Hand-over after the visit to the DIY chain

They want a two-wheeled sack truck with a folding nose, for householders who move crates, sacks, boxed appliances and garden tubs. Volume is 20,000 a year.

**Loads**
- Rated 150 kg spread over the platform; 1.5 times that at rest with no permanent set.
- Goods as narrow as 150 mm must lean safely when the truck is tilted.
- With the nose down: goods up to 400 mm deep and 60 kg, spread. One hand works the nose with 30 N at most and no tools. It stays up by itself, with no loose parts.
- Standard 400 x 300 mm crates stand with the long side across. A 50 kg crate must start to tilt with 250 N at most on the handles.
- Users hold the truck back with a foot and may put 800 N on it.

**Size and mass**
- Parked with the nose up, it fits a 650 x 600 x 1,250 mm (wide, deep, high) display bay.
- 14 kg at most, because buyers lift it into a car.

**Use**
- Gravel, lawns, and kerbs of 40 mm taken fully loaded.
- Left out in rain and sun; the handles may reach 50 °C.
- Gloved hands need 25 mm for the fingers. Customers complain of knuckles scraped on door frames.

**Must fit**
- The chain's spare tyres and tubes, 4.10/3.50-4: bead seat 101.6 mm, 254 mm over the tread, 80 mm wide, 2 bar. Owners change them at home with ordinary spanners.

**Price**
- 30 euros ex works at most. They will not pay more for a lighter truck.

**Our side**
- We are a general metalware maker with moulding, machining, sheet and tube work, welding, presses, plating and painting in house. Our regular suppliers cover castings, forgings, extrusions, rubber, springs, bearings, wheels and fasteners.

The designer's answer:

I take 10 N per kg of payload. Positions run from the uprights' axes, the floor and the truck's middle.

**What the brief loads**

1. **Four cases size the truck.**
   - 1,500 N lies on the lifted platform.
   - A narrow load tilted 45 degrees pushes back with 1,500 x 0.707 = 1,060 N.
   - 600 N lies on the lowered nose.
   - A loaded truck of 165.3 kg, or 1,622 N at 9.81 N per kg, is pulled up a 40 mm kerb. On a 127 mm wheel radius that takes 1,622 x 92.5 / 87 = 1,720 N, or 860 N a hand.

**Doubling the platform without deepening the truck**

2. **The nose is a tubular frame hinged at the root of a fixed toe plate.**
   - A fixed plate of the same reach would make the truck 784 mm deep, against 600 allowed.
   - A hinge at the plate's front edge would thicken the edge that has to slide under loads.
   - A 2 mm sheet nose of the same outline weighs 2.5 kg; the tubes weigh about 1.7 kg.

3. **The nose is 505 mm long.** Lowered, it gives 494 mm ahead of the uprights' front faces. It rests on the plate's edge with its tip 2 mm above the floor, so the truck still stands on its plate. Stowed, it stands between the uprights and adds no depth.

4. **Friction holds the nose up.** Two 3 mm S355 straps hook round the hinge tube. Each tab leans 3 degrees, so its bolts lever the hook onto the tube with an estimated 450 N. A spring catch would add parts and cost.

**A stiff frame from thin tube**

5. **Welded steel, because of the price.** Aluminium would save mass, but the buyer won't pay for it. S355 allows thin walls.

6. **The toe plate is 4 mm S700MC, 424 mm wide, with a 57 mm rear flange.** Its weakest section is 368 mm wide, through the drain windows at the uprights' heels. There 1,500 x 140 / 981 = 214 MPa, or 321 MPa at 1.5 times the load. Under 300 mm deep crates, 1.5 times the load takes it to 396 MPa, and to 592 at the uprights' feet: S355 would yield. The bend's inside radius is 8 mm, twice the thickness, as S700MC needs.

7. **The uprights are 30 x 1.2 mm tube at 360 mm centres, each bent back 28 degrees into a handle.** Tilting 150 kg takes about 270 N a hand. At the welds to the hoop's shoulders, about 205 mm below the hands, that gives 270 x 205 / 752 = 74 MPa. The kerb's 860 N makes it up to 234 MPa, against 355.

8. **The axle sits 148 mm behind the uprights.** The tyres then clear the uprights by 6 mm front to back, and a wide load can't rub them. A hoop of 18 x 1.2 mm tube and two 30 x 3 mm struts carry the load to the axle. Spacers tie the hoop's legs to the uprights.

9. **Two back bars, 104 mm apart, catch narrow goods.** Like the nose's own bars, they are 20 x 2 mm. The worst case is a load leaning through the folded nose, whose bars rest on them 400 mm above the flange: 530 x 400 x 397 / 797 = 105,600 Nmm a bar, or 228 MPa. Bars of 18 x 1.5 mm would reach 357 MPa and yield.

10. **The axle is a plain 20 x 3 mm drawn tube.** At 750 N a wheel and 89 mm from tyre centre to hoop foot, it sees 112 MPa. A solid bar would add 0.6 kg. The bearings slide on the drawn surface, so nothing is turned.

11. **The foot bar is 45 x 2.5 mm strip on top of the axle.** A shoe 100 mm wide at its rear edge gives 800 x 37 / 104 = 285 MPa.

**Wheels that come apart at home**

12. **The rims are two pressed halves, bolted back to back.** A one-piece rim would need the small, stiff tyre levered over its flange.

13. **Air pressure sets the rim's thickness.** It pushes each half out with 0.2 x pi x (88² - 50.8²) = 3,240 N, or 10.2 N per mm of seat. Six M6 bolts stand 13.8 mm inside the seat, so the sheet sees 140 Nmm/mm. In DC01 only 140 MPa is sure, so 1.5 mm yields right through at 79 and 2 mm at 140. So the halves are 2 mm S355MC, which holds 355; the draw is to be tried.

14. **Each hub is a 40 mm tube with a welded 3 mm flange and two ball bearings.** The outer bearing carries about 62 kg of a wheel's 75 kg; it is rated for 120 kg.

**Hands, gloves and door frames**

15. **The grips are PP, with a guard outside the knuckles.** Twelve ribs in the bore are 0.5 mm tight on the bare tube. An open sleeve without a guard would be cheaper but leaves the complaint unanswered. An ST4.8 screw opposite the guard locks each grip to its upright. Every upright is drilled for it on both sides, so that left and right are one part; the grip hides the spare hole.

**Making 20,000 a year**
- Uprights, hoop and nose bow: CNC bent, one radius each and at least two diameters. The uprights are then drilled for the grip screws.
- Tube ends at most joints: pressed flat, so they need no saddle cuts. Closed legs get 3 mm drain holes.
- Toe plate: pierced and blanked in a die, then bent, with its bolt holes clear of the bend.
- Straps, hub flanges and foot bar: press tools. Struts, hinge tube and wheel stops: sawn.
- Rim halves: drawn, trimmed, then pierced. The outer ones are stamped with their warning as they are pierced.
- Hubs: bored right through after welding, so both bearing seats are in line.
- Grips: injection moulded, with a side core for the bore, then drilled for the screw.
- Frame, nose and hubs: MIG welded in jigs. Steel parts are then powder coated, with the axle ends and the hubs' bearing seats masked.
- Bought: tyres, tubes, flanged 20 x 35 x 11 bearings, bolts, lock nuts, washers, split pins, grip screws, nose labels.

**Assembly**
1. Weld uprights, hoop, back bars and spacers to the plate and each other, then axle, struts, foot bar and wheel stops.
2. Weld the nose, and the hubs with their flanges. Bore the hubs. Coat.
3. Lay the nose in the plate's corner, fit the straps, and tighten until it stays up. Stick the load label on its bow.
4. Press in the bearings. Close the rim halves round tyre and tube, bolt on the hub, inflate.
5. Slide on wheels and washers; fit the split pins.
6. Warm the grips and press them on, guards outward. Screw them to the uprights.

**Check against the brief**

| Target | Verdict |
|---|---|
| 150 kg on the platform | Met for a spread load: 214 MPa by the sum above, with a peak estimated at 320 MPa at the uprights' feet. Under 150 kg of 300 mm deep crates the same sum gives 1,500 x 172.5 / 981 = 264 MPa; the feet see 395, where S355 would yield and S700MC holds. Their welds are to be tested. |
| 1.5 times at rest | Missed in part. The S700MC plate holds: under 300 mm deep crates its root sees 396 MPa and the uprights' feet 395 x 1.5 = 592 MPa, though their welds need a test. A narrow overload that the bars share evenly is held too: the nose bars see 530 x 220 x 220 / 439 = 58,400 Nmm, or 126 x 1.5 = 189 MPa, and the back bars 228 x 1.5 = 341 MPa, against 355. But 10 mm off centre, 62 / 104 of it lies on one back bar, which would reach 341 x 2 x 62 / 104 = 407 MPa and yield unless the nose spreads the load. Before release the back bars need a larger section, or a sum that shows how much the nose spreads. Both pairs need a test with the load off centre. |
| Goods 150 mm wide | Met at 150 kg up to 45 degrees of tilt: the bars span 124 mm. Beyond that missed in part: lying flat, with the whole load leaning through the nose, the back bars reach 228 x 1.41 = 321 MPa if they share evenly, against 355. But 10 mm off centre, one of them would reach 321 x 2 x 62 / 104 = 383 MPa and yield unless the nose spreads the load; the larger section or the sum on the nose must cover this too, and so must the off-centre test. |
| Nose: 400 mm deep, 60 kg | Met: 494 mm. The plate sees 165 MPa, against 700. Past its edge the nose's two bars alone would see 600 x 259 / 494 x 130 / 927 = 44 MPa, against 355. |
| Nose: 30 N, stays up | To be tested; estimated 10 to 20 N. |
| 400 x 300 mm crate | Met: plate 424 mm wide, and the crate's centre lies over it. |
| Tilting 50 kg, 250 N | Met: 500 x 313 / 890 = 176 N, plus about 20 N for the truck. |
| Foot, 800 N | To be tested: 285 MPa if the strip shares the load over the shoe's width, but more beside its stitch welds. |
| Bay 650 x 600 x 1,250 mm | Met: 550 x 525 x 1,098 mm. |
| 14 kg | Missed: about 15.3 kg before weld beads and coat. The 2 mm rims are part of the price, and so are the 20 x 2 mm bars, which weigh 0.7 kg more than 18 x 1.5 mm ones. Will the chain take 15.3 kg, plus beads, coat and any larger back bars? |
| 40 mm kerbs, loaded | To be tested for strength. The axle sees 176 MPa; the hub flanges and the hoop's shoulders are the doubtful places. The pull stays open: 1,720 N is more than one person can keep up, and the tyre size is fixed. Will the chain accept a run-up or a second person? Gravel and lawns aren't shown either: the pull there must be measured. |
| Rain, sun, 50 °C | To be tested. Grip hold is estimated at 1,080 N with the loosest sizes, against 860 N. A slip there means a fall, so a screw also locks each grip to its upright. It bears on 11.6 mm² of PP, about 230 N at 20 MPa when hot: it backs the press fit but can't replace it. The PP also needs a UV stabiliser, and the axle's masked ends need zinc or grease against rust; neither is specified yet. |
| 25 mm for fingers, knuckles | Met: over 30 mm, inside a guard. |
| Spare tyres, ordinary spanners | Met in part: the seats are 101.6 mm, and a 10 mm socket reaches the M6 nuts inside the dished rim. The wheel can stay on its axle: a second spanner holds the bolt heads from behind, and the outer half's 41 mm hole passes the 37 mm axle washer and the split pin. The tyre must be let down first. Nuts undone under air would free 3,240 N, so the outer half has LET THE AIR OUT FIRST stamped into it, between the nuts and the hub. The letters aren't drawn. |
| 30 euros | Not costed. Steel tube, the unturned axle, flattened joints and the friction hinge serve it. |

The nose is rated to 75 kg spread, where the plate sees 206 MPa, and a label on its bow says so. The label isn't drawn. At 150 kg spread over the lowered nose the plate reaches 412 MPa: S355 would yield and S700MC holds, but the nose's own tubes aren't worked out for that load.

I won't release the truck before the chain has accepted the mass, the price is costed and the open points above are settled.

design.py (build123d, millimetres) builds the pieces and their assembly, and ends with product, the parts list, where each made piece names the folder of its shop programs. Its other words: bodies: what moves as one, the first standing still; joins: how the copies of a body hold; joints: a tree, each at 0 in the pose drawn; holds_by: the pair that keeps a setting, or hand, or load; stops: copies that meet at the end of a range; rolls: how it runs on the floor; rocks: how it rocks; order: each copy with the way it comes from, and how far; show: about six seconds of the product at work; set: formed after fitting; along: threaded on before the wire is fixed; carries: the load of its use; yearly: how many are made in a year; spec: the ratings, loads, sizes and flows of such a product.

FILE: design.py
"""Sack truck: a welded tube frame with a fixed toe plate, a folding nose and two pneumatic wheels."""
from math import asin, atan2, cos, degrees, hypot, pi, radians, sin, tan

from build123d import *


# Toe plate; y = 0 is the plane of the uprights
PLATE_W, PLATE_T, PLATE_FRONT, PLATE_CORNER = 424, 4, 250, 30  # thickness for 150 kg on the lifted plate
FLANGE_H, FLANGE_R, FLANGE_CORNER = 57, 8, 3
DRAIN_W, DRAIN_Y, DRAIN_Z, DRAIN_R = 28, 7.5, 12, 2  # windows through the bend clear and drain the uprights' heels

# Tubes
WALL, BAR_D, BAR_WALL = 1.2, 20, 2  # a narrow load lies on the back bars or the nose bars alone
UPRIGHT_D, UPRIGHT_X, UPRIGHT_RISE = 30, 180, 873
UPRIGHT_CHAMFER = 0.5  # the cut edge rides under the grip's ribs and doesn't shave them
HANDLE_R, HANDLE_ANGLE, HANDLE_L, HANDLE_SPLAY = 90, 28, 190, 12
TUBE_D, BOW_R = 18, 50  # hoop, spacers and nose bow
FLAT_L, FLAT_T, FLAT_W, RUN_OUT = 8, 2 * WALL, pi * (TUBE_D - WALL) / 2 + WALL, 1.2 * TUBE_D  # ends are pressed fully shut
HOOP_HALF, HOOP_Y, HOOP_Z, HOOP_TOE_IN = 160.1, 4, 854, 1.2
BAR_X, BACK_BAR_Z, BACK_BAR_FLAT, BACK_BAR_LAP = 52, 25, 34, 4  # laps behind flange and hoop
SPACER_Z, SPACER_TRIM, SPACER_PLAY = 268, 4, 0.1
VENT_D, VENT_UP, SPACER_VENT = 3, 3, 50  # each closed leg vents and drains at its lowest point, just above the flat
FLANGE_Y = UPRIGHT_D / 2
HEEL_Y = FLANGE_Y + PLATE_T

# Axle
AXLE_D, AXLE_WALL, AXLE_Y, AXLE_HALF, AXLE_CHAMFER = 20, 3, 148, 262, 0.5  # drawn tube, for wheel bearings of 20 bore
STOP_D, STOP_WALL, STOP_L = 25, 2.3, 8  # bears on the inner ring only
STRUT_W, STRUT_T, STRUT_X, STRUT_ANGLE, STRUT_PAST = 30, 3, 145, 36, 10
STEP_L, STEP_W, STEP_T, STEP_AHEAD, STEP_CORNER = 250, 45, 2.5, 8, 8  # foot bar

# Nose and its hinge
HINGE_D, HINGE_L = 20, 324  # 3 clear of each upright, and above the 3 mm fillet welds at their feet
NOSE_HALF, NOSE_L, NOSE_ROOT, NOSE_FLAT, NOSE_LEAN = 146, 505, 5, 35, 0.5  # root: the short flat on the hinge tube
STRAP_W, STRAP_H, STRAP_T, STRAP_X, STRAP_CORNER = 52, 40, 3, 105, 2  # the straps stand between the feet of the bow, and keep the nose sideways
KNEE_R, KNEE_ANGLE = 4.5, 80
STRAP_LEAN = 3  # only the tab's top edge bears on the flange, so the bolts lever the hook onto the tube: about 450 N, with 2 mm of take-up
HOOK_R = HINGE_D / 2 + 0.2  # with room for the coat
HOOK_BACK = HINGE_D - HOOK_R  # from the flange to the hook's centre: it bears on the front of the tube
BOLT_Z, BOLT_PITCH, BOLT_HOLE, BOLT_L = 46, 29, 9, 25
HINGE_Y, HINGE_Z = FLANGE_Y - HINGE_D / 2, PLATE_T + STRAP_T + HOOK_R

# Grip
GRIP_D, GRIP_TAPER, GRIP_L, GRIP_END, GRIP_CROWN, GRIP_EDGE = 35.5, 1, 168, 3.5, 0.8, 1.5
BORE_D, BORE_DRAFT = 30.2, 0.5  # at its closed end
RIBS, RIB_W, RIB_LEAD, GRIP_TIGHT = 12, 2, 10, 0.5  # ribs in the bore, drawn as moulded: the grip is pressed on warm and stays stretched over the tube
COLLAR_H, COLLAR_L = 1, 8  # at both ends
GRIP_SCREW_D, GRIP_SCREW_L, GRIP_SCREW_Z = 4.2, 13, 14  # ST4.8 tapping screw, drawn at its thread's mean; opposite the guard, up from the mouth
GRIP_HOLE, UPRIGHT_HOLE = 5, 4
GUARD_W, GUARD_T, GUARD_R, GUARD_TURN = 16, 4, 8, 15
GUARD_PATH = [(17.5, 9), (59, 33), (52, 85), (57, 140), (16.5, 158)]  # out from the axis, up from the mouth

# Wheel; its sizes run outward from the joint of the rim halves
WHEEL_X = 235
TYRE_R, TYRE_W, TYRE_WALL, TYRE_WIDEST = 127, 80, 4, 88
TREAD_H, CROWN_R, CROWN_ANGLE, TREAD_PITCHES, GROOVE = 3.5, 42, 54, 30, 2.5
SEAT_R, BEAD_Z, BEAD_W, BEAD_TIGHT = 50.8, 26.7, 10, 0.3  # rim size 2.10-4
RIM_R, RIM_T, RIM_BEND, RIM_FLANGE_R, LIP_L, LIP_ANGLE = 63, 2, 6, 59.5, 10, 45  # thickness for the tyre's side thrust
RIM_BOLT_R, RIM_BOLTS, RIM_BOLT_L, RIM_HOLE, RIM_PLAY = 37, 6, 20, 6.6, 1  # M6 bolts clamp both halves to the hub flange, close to the seat
VALVE_D, VALVE_R, VALVE_Z, VALVE_L, VALVE_HOLE = 7.7, 38, 11, 22, 10  # TR87 stem, 8V1 thread; its rubber foot fills the hole
HUB_D, HUB_WALL, HUB_L, HUB_IN, HUB_PLAY = 40, 3, 55, 43.5, 0.3
HUB_FLANGE_D, HUB_FLANGE_T = 89, 3  # it backs the whole flat of the inner rim half
BEARING_BORE, BEARING_D, BEARING_W, BEARING_RING, BALL_D = 20.1, 35, 11, 25, 4  # flanged wheel bearing 20 x 35 x 11, sold to slide on plain stock
BEARING_LIP_D, BEARING_LIP_T, RING_PROUD = 38, 1.5, 1  # its flange seats on the hub's end; the inner ring stands proud, so stop and washer touch nothing that turns
SEAT_D = 34.97  # bored right through once the flange is welded on
END_PLAY = 0.5  # at each end of the hub
AXLE_WASHER_T, PIN_D, PIN_HOLE = 3, 3.7, 4  # ISO 1234 split pin 4 x 32
WASHER_T = 1.6  # a washer lies under each lock nut
HEXAGON = {6: (10, 4, 5.2, 7), 8: (13, 5.3, 6.8, 9.2)}  # M6 and M8: across flats; heights of the head, the nut's hexagon and the whole nut

# Places worked out from the sizes
AXLE_Z = TYRE_R
BEARING_OUT = BEARING_LIP_T + RING_PROUD
SHOULDER_X = WHEEL_X - HUB_IN - BEARING_OUT - END_PLAY
WASHER_X = SHOULDER_X + HUB_L + 2 * (BEARING_OUT + END_PLAY)
PIN_X = WASHER_X + AXLE_WASHER_T + PIN_HOLE / 2
RIM_BOLT_START = 180 / RIM_BOLTS  # the valve lies midway between two bolts
BOLT_XS = [side * STRAP_X + hole * BOLT_PITCH / 2 for side in (-1, 1) for hole in (-1, 1)]
TAB_BACK = (HOOK_BACK - STRAP_H * sin(radians(STRAP_LEAN))) / cos(radians(STRAP_LEAN))  # the strap's sizes run from the hook's centre
TAB_HOLE = (BOLT_Z - HINGE_Z) / cos(radians(STRAP_LEAN)) + (TAB_BACK - STRAP_T / 2) * tan(radians(STRAP_LEAN))
HEAD_Y = FLANGE_Y - HOOK_BACK + (TAB_BACK - STRAP_T) / cos(radians(STRAP_LEAN)) + (BOLT_Z - HINGE_Z - HEXAGON[8][0] / 2) * tan(radians(STRAP_LEAN))
STRAP_RUN = (TAB_BACK - STRAP_T - KNEE_R + (HOOK_R + STRAP_T + KNEE_R) * cos(radians(KNEE_ANGLE))) / sin(radians(KNEE_ANGLE))
KNEE_Z = (HOOK_R + STRAP_T + KNEE_R) * sin(radians(KNEE_ANGLE)) + STRAP_RUN * cos(radians(KNEE_ANGLE))
HOOP_LEAN = degrees(atan2(AXLE_Y - HOOP_Y, HOOP_Z - AXLE_Z))
HOOP_H = hypot(AXLE_Y - HOOP_Y, HOOP_Z - AXLE_Z) - AXLE_D / 2 - FLAT_W / 2 * sin(radians(HOOP_TOE_IN))
HOOP_CORNER_X = HOOP_HALF + BOW_R * tan(radians(HOOP_TOE_IN))
HOOP_FOOT_X = HOOP_CORNER_X - HOOP_H * tan(radians(HOOP_TOE_IN))
BACK_BAR_Y = HEEL_Y + BAR_D / 2
BACK_BAR_LEAN = degrees(atan2(BACK_BAR_Y - HOOP_Y - TUBE_D / 2 - BAR_WALL, HOOP_Z - FLANGE_H))
BACK_BAR_L = HOOP_Z + BACK_BAR_LAP - BACK_BAR_Z
NOSE_BAR_L = NOSE_L - (HINGE_D + TUBE_D) / 2
NOSE_REST = HINGE_D / 2 + NOSE_BAR_L - NOSE_FLAT - RUN_OUT  # the nose bars are round up to here, and rest on the back bars
NOSE_REST_Y = BACK_BAR_Y - (HINGE_Z + NOSE_REST - FLANGE_H) * tan(radians(BACK_BAR_LEAN)) - BAR_D
NOSE_UP = degrees(asin((HINGE_Y - NOSE_REST_Y) / NOSE_REST)) - NOSE_LEAN
NOSE_DOWN = 90 - NOSE_LEAN + degrees(atan2(HINGE_Z - BAR_D / 2 - PLATE_T, PLATE_FRONT + HINGE_Y))  # on the plate's edge
SPACER_DROP = (HOOP_Z - SPACER_Z) / cos(radians(HOOP_LEAN))
SPACER_DX = UPRIGHT_X - HOOP_CORNER_X + SPACER_DROP * tan(radians(HOOP_TOE_IN))
SPACER_DY = HOOP_Y + SPACER_DROP * sin(radians(HOOP_LEAN))
SPACER_TURN = degrees(atan2(SPACER_DX, SPACER_DY))
SPACER_L = hypot(SPACER_DX, SPACER_DY) - UPRIGHT_D / 2 - TUBE_D / 2 / cos(radians(HOOP_LEAN)) - SPACER_PLAY
STRUT_DROP = (AXLE_D + STRUT_T) / 2
STRUT_L = (AXLE_Y + STRUT_DROP * sin(radians(STRUT_ANGLE)) - HEEL_Y) / cos(radians(STRUT_ANGLE))
STRUT_Z = AXLE_Z - STRUT_DROP * cos(radians(STRUT_ANGLE)) - STRUT_L * sin(radians(STRUT_ANGLE))
BASE = (Align.CENTER, Align.CENTER, Align.MIN)


def tube(d, wall, length):
    with BuildPart() as part:
        Cylinder(d / 2, length, align=BASE)
        Cylinder(d / 2 - wall, length, align=BASE, mode=Mode.SUBTRACT)
    return part.part


def bent_tube(path, d=TUBE_D):
    with BuildPart() as part:
        with BuildSketch(Plane(path @ 0, z_dir=path % 0)):
            Circle(d / 2)
            Circle(d / 2 - WALL, mode=Mode.SUBTRACT)
        sweep(path=path)
    return part.part


def oval(width, thick, z):
    """A section of a tube that is being pressed flat: two sides and two round edges."""
    x, r = max(width - thick, 0.5) / 2, thick / 2
    y = r if width > thick else (r * r - x * x) ** 0.5
    with BuildLine() as line:
        for s in (1, -1):
            if width > thick:
                Line((-s * x, s * y, z), (s * x, s * y, z))
            else:
                ThreePointArc((-s * x, s * y, z), (0, s * r, z), (s * x, s * y, z))
            ThreePointArc((s * x, s * y, z), (s * width / 2, 0, z), (s * x, -s * y, z))
    return line.wire()


def pressed_end(length, d=TUBE_D, wall=WALL):
    """A tube's end pressed flat across y, from its tip at z = 0 to where it is round again."""
    bore, width, thick = d - 2 * wall, pi * (d - wall) / 2 + wall, 2 * wall
    with BuildPart() as part:
        with BuildSketch():
            SlotOverall(width, thick)
        extrude(amount=length)
        add(Solid.make_loft([oval(width, thick, length), oval(d, d, length + RUN_OUT)]))
        add(Solid.make_loft([oval(width - thick, 0.1, length), oval(bore, bore, length + RUN_OUT)]), mode=Mode.SUBTRACT)
    return part.part


def flattened_bar(length, foot, top, d=TUBE_D, wall=WALL):
    """A straight tube along z, with flats of these lengths at its ends; 0 leaves the foot round."""
    start = foot + RUN_OUT if foot else 0
    with BuildPart() as part:
        with Locations((0, 0, start)):
            add(tube(d, wall, length - start - top - RUN_OUT))
        with Locations(Location((0, 0, length), (180, 0, 0))):
            add(pressed_end(top, d, wall))
        if foot:
            add(pressed_end(foot, d, wall))
    return part.part


def vent(at, way):
    """A hole through one wall, from a point on the tube's axis."""
    return Plane(at, z_dir=way) * Cylinder(VENT_D / 2, TUBE_D, align=BASE, mode=Mode.PRIVATE)


def make_toe_plate():
    with BuildPart() as part:
        with BuildSketch(Plane.YZ) as side:
            Polygon((-PLATE_FRONT, 0), (HEEL_Y, 0), (HEEL_Y, FLANGE_H), (FLANGE_Y, FLANGE_H), (FLANGE_Y, PLATE_T), (-PLATE_FRONT, PLATE_T), align=None)
            fillet(side.vertices().sort_by_distance((HEEL_Y, 0))[0], FLANGE_R + PLATE_T)
            fillet(side.vertices().sort_by_distance((FLANGE_Y, PLATE_T))[0], FLANGE_R)
        extrude(amount=PLATE_W / 2, both=True)
        fillet(part.edges().filter_by(Axis.Z).group_by(Axis.Y)[0], PLATE_CORNER)
        fillet(part.edges().filter_by(Axis.Y).group_by(Axis.Z)[-1], FLANGE_CORNER)
        with BuildSketch(Plane.XZ.offset(-FLANGE_Y)):
            with Locations([(x, BOLT_Z) for x in BOLT_XS]):
                Circle(BOLT_HOLE / 2)
        extrude(amount=-PLATE_T, mode=Mode.SUBTRACT)
        with BuildPart(mode=Mode.SUBTRACT) as drains:
            with Locations([(s * UPRIGHT_X, DRAIN_Y, 0) for s in (-1, 1)]):
                Box(DRAIN_W, HEEL_Y, DRAIN_Z, align=(Align.CENTER, Align.MIN, Align.MIN))
            fillet(drains.edges().filter_by(Axis.Z).group_by(Axis.Y)[0], DRAIN_R)
            fillet(drains.edges().filter_by(Axis.Y).group_by(Axis.Z)[-1], DRAIN_R)
    return part.part


def upright_path():
    with BuildLine(Plane.YZ) as line:
        rise = Line((0, 0), (0, UPRIGHT_RISE))
        bend = CenterArc((HANDLE_R, UPRIGHT_RISE), HANDLE_R, 180, -HANDLE_ANGLE)
        Line(bend @ 1, bend @ 1 + (bend % 1) * HANDLE_L)
    return line.wire()


def grip_place(s):
    """Where the grip of side s stands on its upright, with its guard outward."""
    return Location(upright_path() @ 1, (-HANDLE_ANGLE, 0, 0)) * Location((0, 0, GRIP_END - GRIP_L), (0, 0, 90 - s * (90 - GUARD_TURN)))


def make_upright():
    """Drilled for the grip screw of either side, so that left and right are one part."""
    holes = [grip_place(s) * Location((0, 0, GRIP_SCREW_Z), (0, -90, 0)) for s in (-1, 1)]
    with BuildPart() as part:
        add(bent_tube(upright_path(), UPRIGHT_D))
        chamfer([end.outer_wire().edge() for end in part.faces().filter_by(GeomType.PLANE)], UPRIGHT_CHAMFER)
        with Locations(holes):
            Cylinder(UPRIGHT_HOLE / 2, UPRIGHT_D, align=BASE, mode=Mode.SUBTRACT)
    return part.part


def bow(feet, corner_x, top, flat, vent_way):
    """An inverted U whose feet are pressed flat and drained."""
    left, right = ((foot * Pos(0, 0, flat + RUN_OUT)).position for foot in feet)
    with BuildLine() as line:
        FilletPolyline(left, (-corner_x, 0, top), (corner_x, 0, top), right, radius=BOW_R)
    with BuildPart() as part:
        add(bent_tube(line.wire()))
        with Locations(feet):
            add(pressed_end(flat))
            add(vent((0, 0, flat + VENT_UP), vent_way), mode=Mode.SUBTRACT)
    return part.part


def make_hoop():
    feet = [Location((s * HOOP_FOOT_X, 0, -HOOP_H), (0, s * HOOP_TOE_IN, 0)) for s in (-1, 1)]  # flats stand on the axle in place of saddles
    return bow(feet, HOOP_CORNER_X, 0, FLAT_L, (0, -1, 0))


def make_back_bar():
    return flattened_bar(BACK_BAR_L, 0, BACK_BAR_FLAT, BAR_D, BAR_WALL)


def make_spacer():
    with BuildPart() as part:
        add(flattened_bar(SPACER_L + SPACER_TRIM, FLAT_L, FLAT_L + SPACER_TRIM))
        split(bisect_by=Plane(Location((0, 0, SPACER_L), (0, -HOOP_LEAN, 0))), keep=Keep.BOTTOM)
        add(vent((0, 0, SPACER_VENT), (1, 0, 0)), mode=Mode.SUBTRACT)
    return part.part


def make_strut():
    with BuildPart() as part:
        with Locations((0, -STRUT_T, 0)):
            Box(STRUT_W, STRUT_T + STRUT_L + STRUT_PAST, STRUT_T, align=(Align.CENTER, Align.MIN, Align.CENTER))
        split(bisect_by=Plane.XZ.rotated((-STRUT_ANGLE, 0, 0)), keep=Keep.BOTTOM)
    return part.part


def make_axle():
    with BuildPart() as part:
        Cylinder(AXLE_D / 2, 2 * AXLE_HALF, rotation=(0, 90, 0))
        chamfer(part.edges().filter_by(GeomType.CIRCLE), AXLE_CHAMFER)
        Cylinder(AXLE_D / 2 - AXLE_WALL, 2 * AXLE_HALF, rotation=(0, 90, 0), mode=Mode.SUBTRACT)
        with Locations((-PIN_X, 0), (PIN_X, 0)):
            Hole(PIN_HOLE / 2)
    return part.part


def make_wheel_stop():
    return tube(STOP_D, STOP_WALL, STOP_L)


def make_foot_bar():
    with BuildPart() as part:
        Box(STEP_L, STEP_W, STEP_T, align=(Align.CENTER, Align.MIN, Align.MIN))
        fillet(part.edges().filter_by(Axis.Z), STEP_CORNER)
    return part.part


def make_hinge_tube():
    return tube(HINGE_D, WALL, HINGE_L)


def make_nose_bow():
    return bow([Pos(s * NOSE_HALF, 0, HINGE_D / 2) for s in (-1, 1)], NOSE_HALF, NOSE_L, NOSE_ROOT, (0, 1, 0))


def make_nose_bar():
    with BuildPart() as part:
        add(flattened_bar(NOSE_BAR_L, NOSE_ROOT, NOSE_FLAT, BAR_D, BAR_WALL))
        add(vent((0, 0, NOSE_ROOT + VENT_UP), (0, 1, 0)), mode=Mode.SUBTRACT)
    return part.part


def make_strap():
    """A tab for two bolts, a knee, and a hook about the origin that goes round the front of the hinge tube."""
    with BuildPart() as part:
        with BuildSketch(Plane.YZ):
            with BuildLine():
                tab = Line((TAB_BACK, STRAP_H), (TAB_BACK, KNEE_Z))
                knee = JernArc(tab @ 1, tab % 1, KNEE_R + STRAP_T, -KNEE_ANGLE)
                run = Line(knee @ 1, knee @ 1 + (knee % 1) * STRAP_RUN)
                JernArc(run @ 1, run % 1, HOOK_R, KNEE_ANGLE + 90)
                offset(amount=STRAP_T, side=Side.RIGHT)
            make_face()
        extrude(amount=STRAP_W / 2, both=True)
        fillet(part.edges().filter_by(Axis.Y).group_by(Axis.Z)[-1], STRAP_CORNER)
        fillet(part.edges().filter_by(Axis.Z).group_by(Axis.Z)[0], STRAP_CORNER)
        with Locations(Plane.XZ.offset(STRAP_T - TAB_BACK)):
            with Locations([(s * BOLT_PITCH / 2, TAB_HOLE) for s in (-1, 1)]):
                Hole(BOLT_HOLE / 2, STRAP_T)
    return part.part


def grip_outside():
    low, high, edge = (GRIP_D + GRIP_TAPER) / 2, GRIP_D / 2, GRIP_L - GRIP_CROWN
    with BuildPart() as part:
        with BuildSketch(Plane.XZ) as side:
            Polygon((0, 0), (low + COLLAR_H, 0), (low + COLLAR_H, COLLAR_L / 2), (low, COLLAR_L), (high, edge - COLLAR_L),
                    (high + COLLAR_H, edge - COLLAR_L / 2), (high + COLLAR_H, edge), (0, GRIP_L), align=None)
            fillet(side.vertices().sort_by_distance((high + COLLAR_H, edge))[0], GRIP_EDGE)
        revolve(axis=Axis.Z)
        with BuildLine(Plane.XZ) as guard:
            FilletPolyline(GUARD_PATH, radius=[GUARD_R, 20 * GUARD_R, GUARD_R])
        path = guard.wire()
        with BuildSketch(Plane(path @ 0, x_dir=(0, 1, 0), z_dir=path % 0)):
            Ellipse(GUARD_W / 2, GUARD_T / 2)
        sweep(path=path)
    return part.part


def grip_bore():
    depth, crest = GRIP_L - GRIP_END, (UPRIGHT_D - GRIP_TIGHT) / 2
    mouth = BORE_D / 2 + depth * tan(radians(BORE_DRAFT))
    with BuildPart() as part:
        Cone(mouth, BORE_D / 2, depth, align=BASE)
        with PolarLocations(0, RIBS):
            Box(GRIP_D, RIB_W, depth, align=(Align.MIN, Align.CENTER, Align.MIN), mode=Mode.SUBTRACT)
        with BuildSketch(Plane.XZ):  # the ribs' crests and their lead-in
            Polygon((0, 0), (mouth + 0.3, 0), (crest, RIB_LEAD), (crest, depth), (0, depth), align=None)
        revolve(axis=Axis.Z)
    return part.part

def make_grip():
    with BuildPart() as part:
        add(grip_outside())
        add(grip_bore(), mode=Mode.SUBTRACT)
        with Locations(Location((0, 0, GRIP_SCREW_Z), (0, -90, 0))):
            Cylinder(GRIP_HOLE / 2, GRIP_D, align=BASE, mode=Mode.SUBTRACT)
    return part.part


def drawn_rim():
    """The rim half as it is drawn, before it is trimmed and pierced."""
    tip = Vector(RIM_FLANGE_R, BEAD_Z) + Vector(LIP_L, 0).rotate(Axis.Z, LIP_ANGLE)
    with BuildPart() as part:
        with BuildSketch(Plane.XZ):
            with BuildLine():
                FilletPolyline((0, 0), (SEAT_R, 0), (SEAT_R, BEAD_Z), (RIM_FLANGE_R, BEAD_Z), tip, radius=RIM_BEND)
                offset(amount=RIM_T, side=Side.LEFT)
            make_face()
        revolve(axis=Axis.Z)
    return part.part


def make_inner_rim_half():
    with BuildPart() as part:
        add(drawn_rim())
        Cylinder(RIM_R, 2 * TYRE_W, mode=Mode.INTERSECT)
        Hole((HUB_D + RIM_PLAY) / 2)
        with PolarLocations(RIM_BOLT_R, RIM_BOLTS, RIM_BOLT_START):
            Hole(RIM_HOLE / 2)
    return part.part


def make_rim_half():
    """The outer half: the same pressing, with a hole for the valve in its wall."""
    with BuildPart() as part:
        add(make_inner_rim_half())
        with BuildSketch(Plane.YZ.offset(VALVE_R)):
            with Locations((0, VALVE_Z)):
                Circle(VALVE_HOLE / 2)
        extrude(amount=RIM_R - VALVE_R, mode=Mode.SUBTRACT)
    return part.part


def make_hub():
    return tube(HUB_D, (HUB_D - SEAT_D) / 2, HUB_L)


def make_hub_flange():
    with BuildPart() as part:
        with BuildSketch():
            Circle(HUB_FLANGE_D / 2)
        extrude(amount=HUB_FLANGE_T)
        Hole((HUB_D + HUB_PLAY) / 2)
        with PolarLocations(RIM_BOLT_R, RIM_BOLTS, RIM_BOLT_START):
            Hole(RIM_HOLE / 2)
    return part.part


# Bought parts
CROWN = Vector(TYRE_R - TREAD_H - CROWN_R, GROOVE / 5)


def on_crown(radius, angle):
    return CROWN + Vector(radius, 0).rotate(Axis.Z, angle)


def air_room(inset):
    """The room inside the tyre and the rim, in section, less a wall."""
    shoulder = on_crown(CROWN_R - TYRE_WALL - inset, CROWN_ANGLE)
    with BuildSketch() as room:
        with BuildLine():
            Polyline((SEAT_R + inset, 0), (SEAT_R + inset, BEAD_Z - BEAD_W - inset), bead := (RIM_FLANGE_R + 1 + inset, BEAD_Z - TYRE_WALL - inset))
            ThreePointArc(bead, (TYRE_WIDEST, TYRE_W / 2 - TYRE_WALL - inset), shoulder)
            RadiusArc(shoulder, (TYRE_R - TREAD_H - TYRE_WALL - inset, 0), CROWN_R - TYRE_WALL - inset)
            mirror(about=Plane.XZ)
        make_face()
    return room.sketch

def tread_block(first, last, share=1, foot=-1):
    """Between two angles across the crown, and over this share of a block's length, centred on the x axis."""
    arc = share * (360 / TREAD_PITCHES - degrees(GROOVE / TYRE_R))
    with BuildPart() as block:
        with BuildSketch(Plane.XZ.rotated((0, 0, -arc / 2))):
            with BuildLine():
                CenterArc(CROWN, CROWN_R + foot, first, last - first)
                CenterArc(CROWN, CROWN_R + TREAD_H, first, last - first)
                for angle in (first, last):
                    Line(on_crown(CROWN_R + foot, angle), on_crown(CROWN_R + TREAD_H, angle))
            make_face()
        revolve(axis=Axis.Z, revolution_arc=arc)
    return block.part


def make_tyre():
    seat, pitch = SEAT_R - BEAD_TIGHT, 360 / TREAD_PITCHES
    with BuildPart() as part:
        with BuildSketch(Plane.XZ) as section:
            with BuildLine():
                Polyline(on_crown(CROWN_R, 0), (TYRE_R - TREAD_H, 0), (seat, 0), (seat, BEAD_Z), bead := (RIM_FLANGE_R + 1, BEAD_Z))
                ThreePointArc(bead, (TYRE_WIDEST, TYRE_W / 2), on_crown(CROWN_R, CROWN_ANGLE))
                CenterArc(CROWN, CROWN_R, 0, CROWN_ANGLE)
            make_face()
            fillet(section.vertices().sort_by_distance((seat, BEAD_Z))[0], RIM_BEND)
            add(air_room(0), mode=Mode.SUBTRACT)
            Rectangle(2 * SEAT_R, 2 * (BEAD_Z - BEAD_W), mode=Mode.SUBTRACT)
        revolve(axis=Axis.Z)
        # Wide blocks, each with a slit and a tooth that makes the middle groove zigzag, and narrow ones on the shoulder
        wide = tread_block(3, 31) + tread_block(0.3, 3, 0.4) - tread_block(16, 18, 0.6, 1)
        with PolarLocations(0, TREAD_PITCHES, pitch / 4):
            add([wide, Rot(0, 0, pitch / 2) * tread_block(34, CROWN_ANGLE - 1)])
        add(Rot(180, 0, 0) * part.part)  # the other side, staggered by half a pitch
    return part.part


def make_inner_tube():
    with BuildPart() as part:
        with BuildSketch(Plane.XZ):
            add(air_room(0))
            add(air_room(1), mode=Mode.SUBTRACT)
        revolve(axis=Axis.Z)
        with BuildLine(Plane.XZ) as stem:
            FilletPolyline((SEAT_R + 0.5, VALVE_Z), (VALVE_R, VALVE_Z), (VALVE_R, VALVE_L), radius=VALVE_D)
        with BuildSketch(Plane.XY.offset(VALVE_L)):
            with Locations((VALVE_R, 0)):
                Circle(VALVE_D / 2)
        sweep(path=stem.wire())
        with Locations(Location((SEAT_R + 0.5, 0, VALVE_Z), (0, -90, 0))):
            Cylinder(VALVE_HOLE / 2 - 0.1, 4, align=BASE)  # foot
        with Locations((VALVE_R, 0, VALVE_L)):
            Cylinder(5, 11, align=BASE)  # cap
    return part.part


def make_split_pin():
    """Fitted: the eye above the axle, the legs bent round it below."""
    half = AXLE_D / 2
    with BuildPart() as part:
        Cylinder(PIN_D / 2, 2 * half + 2)
        with Locations(Location((0, 0, half + 3.3), (0, 90, 0))):
            Torus(2.6, 1.1)
        with BuildSketch(Plane.YZ):
            with BuildLine():
                CenterArc((0, 0), half + 0.05, 210, 120)
                offset(amount=PIN_D / 2, side=Side.RIGHT)
            make_face()
        extrude(amount=1.5, both=True)
    return part.part


def make_grip_screw():
    with BuildPart() as part:
        Cylinder(4.75, 3.7, align=BASE)
        fillet(part.edges().group_by(Axis.Z)[-1], 1.5)
        with Locations((0, 0, -GRIP_SCREW_L)):
            Cylinder(GRIP_SCREW_D / 2, GRIP_SCREW_L, align=BASE)
    return part.part


def make_inner_ring():
    with BuildPart() as part:
        Cylinder(BEARING_RING / 2, BEARING_W)
        Torus(BEARING_RING / 2, BALL_D / 2)  # the row of balls
        Hole(BEARING_BORE / 2)
    return part.part


def make_outer_ring():
    with BuildPart() as part:
        with Locations((0, 0, -BEARING_W / 2)):
            Cylinder(BEARING_D / 2, BEARING_W - RING_PROUD, align=BASE)
        with Locations((0, 0, BEARING_W / 2 - BEARING_OUT)):
            Cylinder(BEARING_LIP_D / 2, BEARING_LIP_T, align=BASE)
        Hole(BEARING_RING / 2 + 0.1)
        Torus(BEARING_RING / 2, BALL_D / 2 + 0.1, mode=Mode.SUBTRACT)
    return part.part


def make_bolt(d, length):
    flats, head, _, _ = HEXAGON[d]
    with BuildPart() as part:
        with BuildSketch():
            RegularPolygon(flats / 2, 6, major_radius=False)
        extrude(amount=head)
        with Locations((0, 0, -length)):
            Cylinder(d / 2, length, align=BASE)
    return part.part


def make_lock_nut(d):
    flats, _, hexagon, height = HEXAGON[d]
    with BuildPart() as part:
        with BuildSketch():
            RegularPolygon(flats / 2, 6, major_radius=False)
        extrude(amount=hexagon)
        Cylinder(flats / 2 - 0.5, height, align=BASE)
        Hole(d / 2)
    return part.part


if __name__ == "__main__":
    sides = (-1, 1)
    upright, back_bar, spacer, strut, stop = make_upright(), make_back_bar(), make_spacer(), make_strut(), make_wheel_stop()
    nose_bar, strap, grip = make_nose_bar(), make_strap(), make_grip()
    rim, inner_rim, hub, hub_flange = make_rim_half(), make_inner_rim_half(), make_hub(), make_hub_flange()
    tyre, inner_tube, outer_ring, pin = make_tyre(), make_inner_tube(), make_outer_ring(), make_split_pin()
    bolt, nut, washer = make_bolt(8, BOLT_L), make_lock_nut(8), tube(16, 3.8, WASHER_T)
    rim_bolt, rim_nut, rim_washer = make_bolt(6, RIM_BOLT_L), make_lock_nut(6), tube(12, 2.8, WASHER_T)
    inner_ring, axle_washer, grip_screw = make_inner_ring(), tube(37, 8, AXLE_WASHER_T), make_grip_screw()

    posts = [Location((s * UPRIGHT_X, 0, PLATE_T), (0, 0, -s * HANDLE_SPLAY)) for s in sides]
    nose = Location((0, HINGE_Y, HINGE_Z), (NOSE_LEAN, 0, 0))
    wheels = [Location((s * WHEEL_X, AXLE_Y, AXLE_Z), (0, s * 90, 0)) * Rot(0, 0, 90 + s * 90) for s in sides]
    bearings = [w * Location((0, 0, z - HUB_IN), (turn, 0, 0)) * Pos(0, 0, BEARING_OUT - BEARING_W / 2) for w in wheels for z, turn in ((0, 180), (HUB_L, 0))]
    rim_bolts = [w * p for w in wheels for p in PolarLocations(RIM_BOLT_R, RIM_BOLTS, RIM_BOLT_START)]
    assembly = Compound(children=[
        Location() * make_toe_plate(),  # Toe plate-1
        *[p * upright for p in posts],  # Upright
        Location((0, HOOP_Y, HOOP_Z), (HOOP_LEAN, 0, 0)) * make_hoop(),  # Hoop-1
        *[Location((s * BAR_X, BACK_BAR_Y, FLANGE_H), (BACK_BAR_LEAN, 0, 0)) * Pos(0, 0, BACK_BAR_Z - FLANGE_H) * back_bar for s in sides],  # Back bar
        *[Location((s * UPRIGHT_X, 0, SPACER_Z), (0, 0, s * SPACER_TURN)) * Location((0, UPRIGHT_D / 2, 0), (-90, 0, 90)) * spacer for s in sides],  # Spacer
        *[Location((s * STRUT_X, HEEL_Y, STRUT_Z), (STRUT_ANGLE, 0, 0)) * strut for s in sides],  # Strut
        Location((0, AXLE_Y, AXLE_Z)) * make_axle(),  # Axle-1
        Location((0, AXLE_Y - STEP_AHEAD, AXLE_Z + AXLE_D / 2)) * make_foot_bar(),  # Foot bar-1
        *[w * Pos(0, 0, SHOULDER_X - WHEEL_X - STOP_L) * stop for w in wheels],  # Wheel stop
        nose * Location((-HINGE_L / 2, 0, 0), (0, 90, 0)) * make_hinge_tube(),  # Hinge tube-1
        nose * make_nose_bow(),  # Nose bow-1
        *[nose * Pos(s * BAR_X, 0, HINGE_D / 2) * nose_bar for s in sides],  # Nose bar
        *[Location((s * STRAP_X, FLANGE_Y - HOOK_BACK, HINGE_Z), (-STRAP_LEAN, 0, 0)) * strap for s in sides],  # Strap
        *[Location((x, HEAD_Y, BOLT_Z), (90, 0, 0)) * bolt for x in BOLT_XS],  # Strap bolt
        *[Location((x, HEEL_Y, BOLT_Z), (-90, 0, 0)) * washer for x in BOLT_XS],  # Strap washer
        *[Location((x, HEEL_Y + WASHER_T, BOLT_Z), (-90, 0, 0)) * nut for x in BOLT_XS],  # Strap nut
        *[p * grip_place(s) * grip for s, p in zip(sides, posts)],  # Grip
        *[p * grip_place(s) * Location((-(GRIP_D + GRIP_TAPER) / 2, 0, GRIP_SCREW_Z), (0, -90, 0)) * grip_screw for s, p in zip(sides, posts)],  # Grip screw
        *[w * tyre for w in wheels],  # Tyre
        *[w * inner_tube for w in wheels],  # Inner tube
        *[w * rim for w in wheels],  # Rim half
        *[w * Rot(180, 0, 0) * inner_rim for w in wheels],  # Inner rim half
        *[w * Pos(0, 0, -HUB_IN) * hub for w in wheels],  # Hub
        *[w * Pos(0, 0, -RIM_T - HUB_FLANGE_T) * hub_flange for w in wheels],  # Hub flange
        *[p * Location((0, 0, -RIM_T - HUB_FLANGE_T), (180, 0, 30)) * rim_bolt for p in rim_bolts],  # Rim bolt
        *[p * Pos(0, 0, RIM_T) * rim_washer for p in rim_bolts],  # Rim washer
        *[p * Location((0, 0, RIM_T + WASHER_T), (0, 0, 30)) * rim_nut for p in rim_bolts],  # Rim nut
        *[p * inner_ring for p in bearings],  # Inner ring
        *[p * outer_ring for p in bearings],  # Outer ring
        *[w * Pos(0, 0, WASHER_X - WHEEL_X) * axle_washer for w in wheels],  # Axle washer
        *[Location((s * PIN_X, AXLE_Y, AXLE_Z)) * pin for s in sides],  # Split pin
    ])


def copies(name, *numbers):
    return [f"{name}-{n}" for n in numbers]


def steel(folder, material="mild steel S235"):
    return {"folder": folder, "material": material, "finish": "#f58a0a paint"}


def wheel(n):
    """The copies that turn with wheel n."""
    pair, bolts = (2 * n - 1, 2 * n), range(RIM_BOLTS * (n - 1) + 1, RIM_BOLTS * n + 1)
    return [*(f"{name}-{n}" for name in ("Tyre", "Inner tube", "Rim half", "Inner rim half", "Hub", "Hub flange")), *copies("Outer ring", *pair),
            *copies("Rim bolt", *bolts), *copies("Rim washer", *bolts), *copies("Rim nut", *bolts)]


def wheel_steps(n, s):
    """Wheel n is built aside, its limp valve led through the outer rim half; then it is slid on at side s and pinned."""
    out, inward, bolts = [s, 0, 0], [-s, 0, 0], range(RIM_BOLTS * (n - 1) + 1, RIM_BOLTS * n + 1)
    return [
        {"group": f"wheel {n}", "steps": [
            {"group": f"hub {n}", "steps": [
                {"put": [f"Hub-{n}"]},
                {"put": [f"Hub flange-{n}"], "from": out, "travel": 40},
                {"put": [f"Outer ring-{2 * n - 1}", f"Inner ring-{2 * n - 1}"], "from": inward, "travel": 20},
                {"put": [f"Outer ring-{2 * n}", f"Inner ring-{2 * n}"], "from": out, "travel": 20}]},
            {"put": [f"@hub {n}"]},
            {"put": [f"Inner rim half-{n}"], "from": out, "travel": 70},
            {"put": [f"Tyre-{n}", f"Inner tube-{n}"], "from": out, "travel": 90},
            {"put": [f"Rim half-{n}"], "from": out, "travel": 60},
            {"put": copies("Rim bolt", *bolts), "from": inward, "travel": 60},
            {"put": copies("Rim washer", *bolts), "from": out, "travel": 50},
            {"put": copies("Rim nut", *bolts), "from": out, "travel": 50}]},
        {"put": [f"@wheel {n}"], "from": out, "travel": 100},
        {"put": [f"Axle washer-{n}"], "from": out, "travel": 30},
        {"put": [f"Split pin-{n}"], "from": [0, 0, 1], "travel": 30}]


LYING = 99  # degrees of tilt
S355 = "structural steel S355"
TYRE_SET = "tyre 4.10/3.50-4 with its inner tube and TR87 valve, 2 bar, 160 kg"
BEARING = "flanged wheel ball bearing 20 x 35 x 11, zinc plated, 120 kg"
HANDLE_WAY = [sin(radians(HANDLE_ANGLE)) * sin(radians(HANDLE_SPLAY)), sin(radians(HANDLE_ANGLE)) * cos(radians(HANDLE_SPLAY)), cos(radians(HANDLE_ANGLE))]
SCREW_WAY = Vector(-1, 0, 0).rotate(Axis.Z, GUARD_TURN).rotate(Axis.X, -HANDLE_ANGLE).rotate(Axis.Z, -HANDLE_SPLAY)  # out of the right grip
product = {
    "name": "Sack truck with folding nose",
    "yearly": 20000,
    "pieces": {
        "Toe plate": steel("toe_plate", "steel S700MC"), "Upright": steel("upright", S355), "Hoop": steel("hoop", S355), "Back bar": steel("back_bar", S355),
        "Spacer": steel("spacer", S355), "Strut": steel("strut", S355), "Axle": steel("axle", S355),
        "Foot bar": steel("foot_bar", S355), "Wheel stop": steel("wheel_stop"), "Hinge tube": steel("hinge_tube"),
        "Nose bow": steel("nose_bow", S355), "Nose bar": steel("nose_bar", S355), "Strap": steel("strap", S355),
        "Rim half": steel("rim_half", "steel S355MC"), "Inner rim half": steel("inner_rim_half", "steel S355MC"),
        "Hub": steel("hub"), "Hub flange": steel("hub_flange", S355),
        "Grip": {"folder": "grip", "material": "PP", "finish": "#26282e plastic"},
        "Tyre": {"bought": TYRE_SET, "material": "rubber", "finish": "black rubber", "grams": 670},
        "Inner tube": {"bought": TYRE_SET, "material": "rubber", "finish": "black rubber", "grams": 170},
        "Strap bolt": {"bought": f"ISO4017 M8x{BOLT_L}", "finish": "zinc steel"}, "Rim bolt": {"bought": f"ISO4017 M6x{RIM_BOLT_L}", "finish": "zinc steel"},
        "Strap nut": {"bought": "ISO7040 M8", "finish": "zinc steel"}, "Rim nut": {"bought": "ISO7040 M6", "finish": "zinc steel"},
        "Strap washer": {"bought": "ISO7089 M8", "finish": "zinc steel"}, "Rim washer": {"bought": "ISO7089 M6", "finish": "zinc steel"},
        "Axle washer": {"bought": "ISO7089 M20", "finish": "zinc steel"},
        "Inner ring": {"bought": BEARING, "material": "bearing steel 100Cr6", "finish": "zinc steel", "grams": 12},
        "Outer ring": {"bought": BEARING, "material": "bearing steel 100Cr6", "finish": "zinc steel", "grams": 23},
        "Grip screw": {"bought": "tapping screw ISO 7049 ST4.8 x 13", "material": "case-hardened steel", "finish": "zinc steel", "grams": 2},
        "Split pin": {"bought": "split pin ISO 1234 4 x 32", "material": "mild steel S235", "finish": "zinc steel", "grams": 3, "set": True},
    },
    "bodies": {
        "frame": ["Toe plate-1"],
        "nose": ["Hinge tube-1", "Nose bow-1", "Nose bar-1", "Nose bar-2"],
        "left wheel": wheel(1), "right wheel": wheel(2),
    },
    "joins": [
        # MIG fillet and flare welds, made in jigs before the powder coat: uprights to plate and flange, hub flanges on their inner side only
        # The beads aren't drawn: 20 long on both sides of each hoop shoulder, and three stitches of 25 on each side of the foot bar
        *[[f"{a}-{n}", b, "weld"] for n in (1, 2) for a, b in [
            ("Upright", "Toe plate-1"), ("Upright", "Hoop-1"), ("Back bar", "Toe plate-1"), ("Back bar", "Hoop-1"),
            ("Spacer", f"Upright-{n}"), ("Spacer", "Hoop-1"), ("Strut", "Toe plate-1"), ("Strut", "Axle-1"), ("Wheel stop", "Axle-1"),
            ("Nose bar", "Hinge tube-1"), ("Nose bar", "Nose bow-1"), ("Hub flange", f"Hub-{n}")]],
        ["Hoop-1", "Axle-1", "weld"], ["Foot bar-1", "Axle-1", "weld"], ["Nose bow-1", "Hinge tube-1", "weld"],
        *[[f"Grip-{n}", f"Upright-{n}", "press"] for n in (1, 2)],
        *[[f"Grip screw-{n}", f"Upright-{n}", "press"] for n in (1, 2)],  # it forms its own thread in the upright's wall
        *[[f"Outer ring-{n}", f"Hub-{(n + 1) // 2}", "press"] for n in range(1, 5)],
        *[[f"Tyre-{n}", f"{half}-{n}", "press"] for n in (1, 2) for half in ("Rim half", "Inner rim half")],  # the air presses the beads on seat and flange
    ],
    "joints": [
        {"name": "fold", "type": "hinge", "on": "frame", "moves": "nose", "at": [0, HINGE_Y, HINGE_Z], "axis": [1, 0, 0], "range": [NOSE_UP, NOSE_DOWN],
         "holds_by": ["Strap-1", "Hinge tube-1"]},  # both straps press the hinge tube on the flange
        *[{"name": name, "type": "hinge", "on": "frame", "moves": name, "at": [s * WHEEL_X, AXLE_Y, AXLE_Z], "axis": [1, 0, 0]} for name, s in (("left wheel", -1), ("right wheel", 1))],
    ],
    "stops": [{"joint": "fold", "at": NOSE_UP, "between": ["Nose bar-1", "Back bar-1"]}, {"joint": "fold", "at": NOSE_DOWN, "between": ["Nose bar-1", "Toe plate-1"]}],
    "rolls": {"along": [0, 1, 0], "wheels": [["left wheel", "Tyre-1"], ["right wheel", "Tyre-2"]]},
    "rocks": {"axis": [1, 0, 0], "centre": [0, AXLE_Y, AXLE_Z], "range": [-LYING, 0]},
    "order": [
        {"put": ["Toe plate-1"]},
        {"put": copies("Upright", 1, 2), "from": [0, 0, 1], "travel": 70},
        {"put": ["Hoop-1"], "from": [0, 1, 0], "travel": 80},
        {"put": copies("Back bar", 1, 2), "from": [0, 1, 0], "travel": 200},
        *[{"put": [f"Spacer-{n}"], "from": [s, tan(radians(SPACER_TURN)), 0], "travel": 60} for n, s in ((1, -1), (2, 1))],
        {"put": ["Axle-1"], "from": [0, 0.2, -1], "travel": 40},
        {"put": copies("Strut", 1, 2), "from": [0, 1, -1], "travel": 40},
        {"put": ["Foot bar-1"], "from": [0, 1, 1], "travel": 60},
        {"put": ["Wheel stop-1"], "from": [-1, 0, 0], "travel": 110},
        {"put": ["Wheel stop-2"], "from": [1, 0, 0], "travel": 110},
        {"group": "nose", "steps": [
            {"put": ["Hinge tube-1"]},
            {"put": ["Nose bow-1"], "from": [0, 0, 1], "travel": 30},
            {"put": copies("Nose bar", 1, 2), "from": [0, -1, 0], "travel": 30}]},
        {"put": ["@nose"], "from": [0, -1, 0], "travel": 280},
        {"put": copies("Strap", 1, 2), "from": [0, -1, 0], "travel": 40},
        {"put": copies("Strap bolt", 1, 2, 3, 4), "from": [0, -1, 0], "travel": 40},
        {"put": copies("Strap washer", 1, 2, 3, 4), "from": [0, 1, 0], "travel": 20},
        {"put": copies("Strap nut", 1, 2, 3, 4), "from": [0, 1, 0], "travel": 20},
        *wheel_steps(1, -1), *wheel_steps(2, 1),
        *[{"put": [f"Grip-{n}"], "from": [s * HANDLE_WAY[0], *HANDLE_WAY[1:]], "travel": GRIP_L + 10} for n, s in ((1, -1), (2, 1))],
        *[{"put": [f"Grip screw-{n}"], "from": [s * SCREW_WAY.X, SCREW_WAY.Y, SCREW_WAY.Z], "travel": 30} for n, s in ((1, -1), (2, 1))],
    ],
    "show": [{"move": {"fold": NOSE_DOWN}, "seconds": 1.5}, {"move": {"rock": -35}, "seconds": 1}, {"move": {"roll": -500}, "seconds": 1.5},
             {"move": {"rock": 0}, "seconds": 1}, {"move": {"fold": 0}, "seconds": 1.5}],

    "carries": [{"on": ["Toe plate-1"], "newtons": 1500},
                {"on": copies("Back bar", 1, 2), "newtons": 1060, "way": [0, 1, 0]},  # a narrow 150 kg load leans here when it is tilted 45 degrees
                {"on": ["Nose bow-1", *copies("Nose bar", 1, 2)], "newtons": 750}],  # spread over the lowered nose; it takes the full 1500 over the plate
    "spec": {"size": [550, 550, 1100], "grams": 15300, "loads": [{"on": "Foot bar-1", "newtons": 800, "way": [0, 0, -1]}]},
}
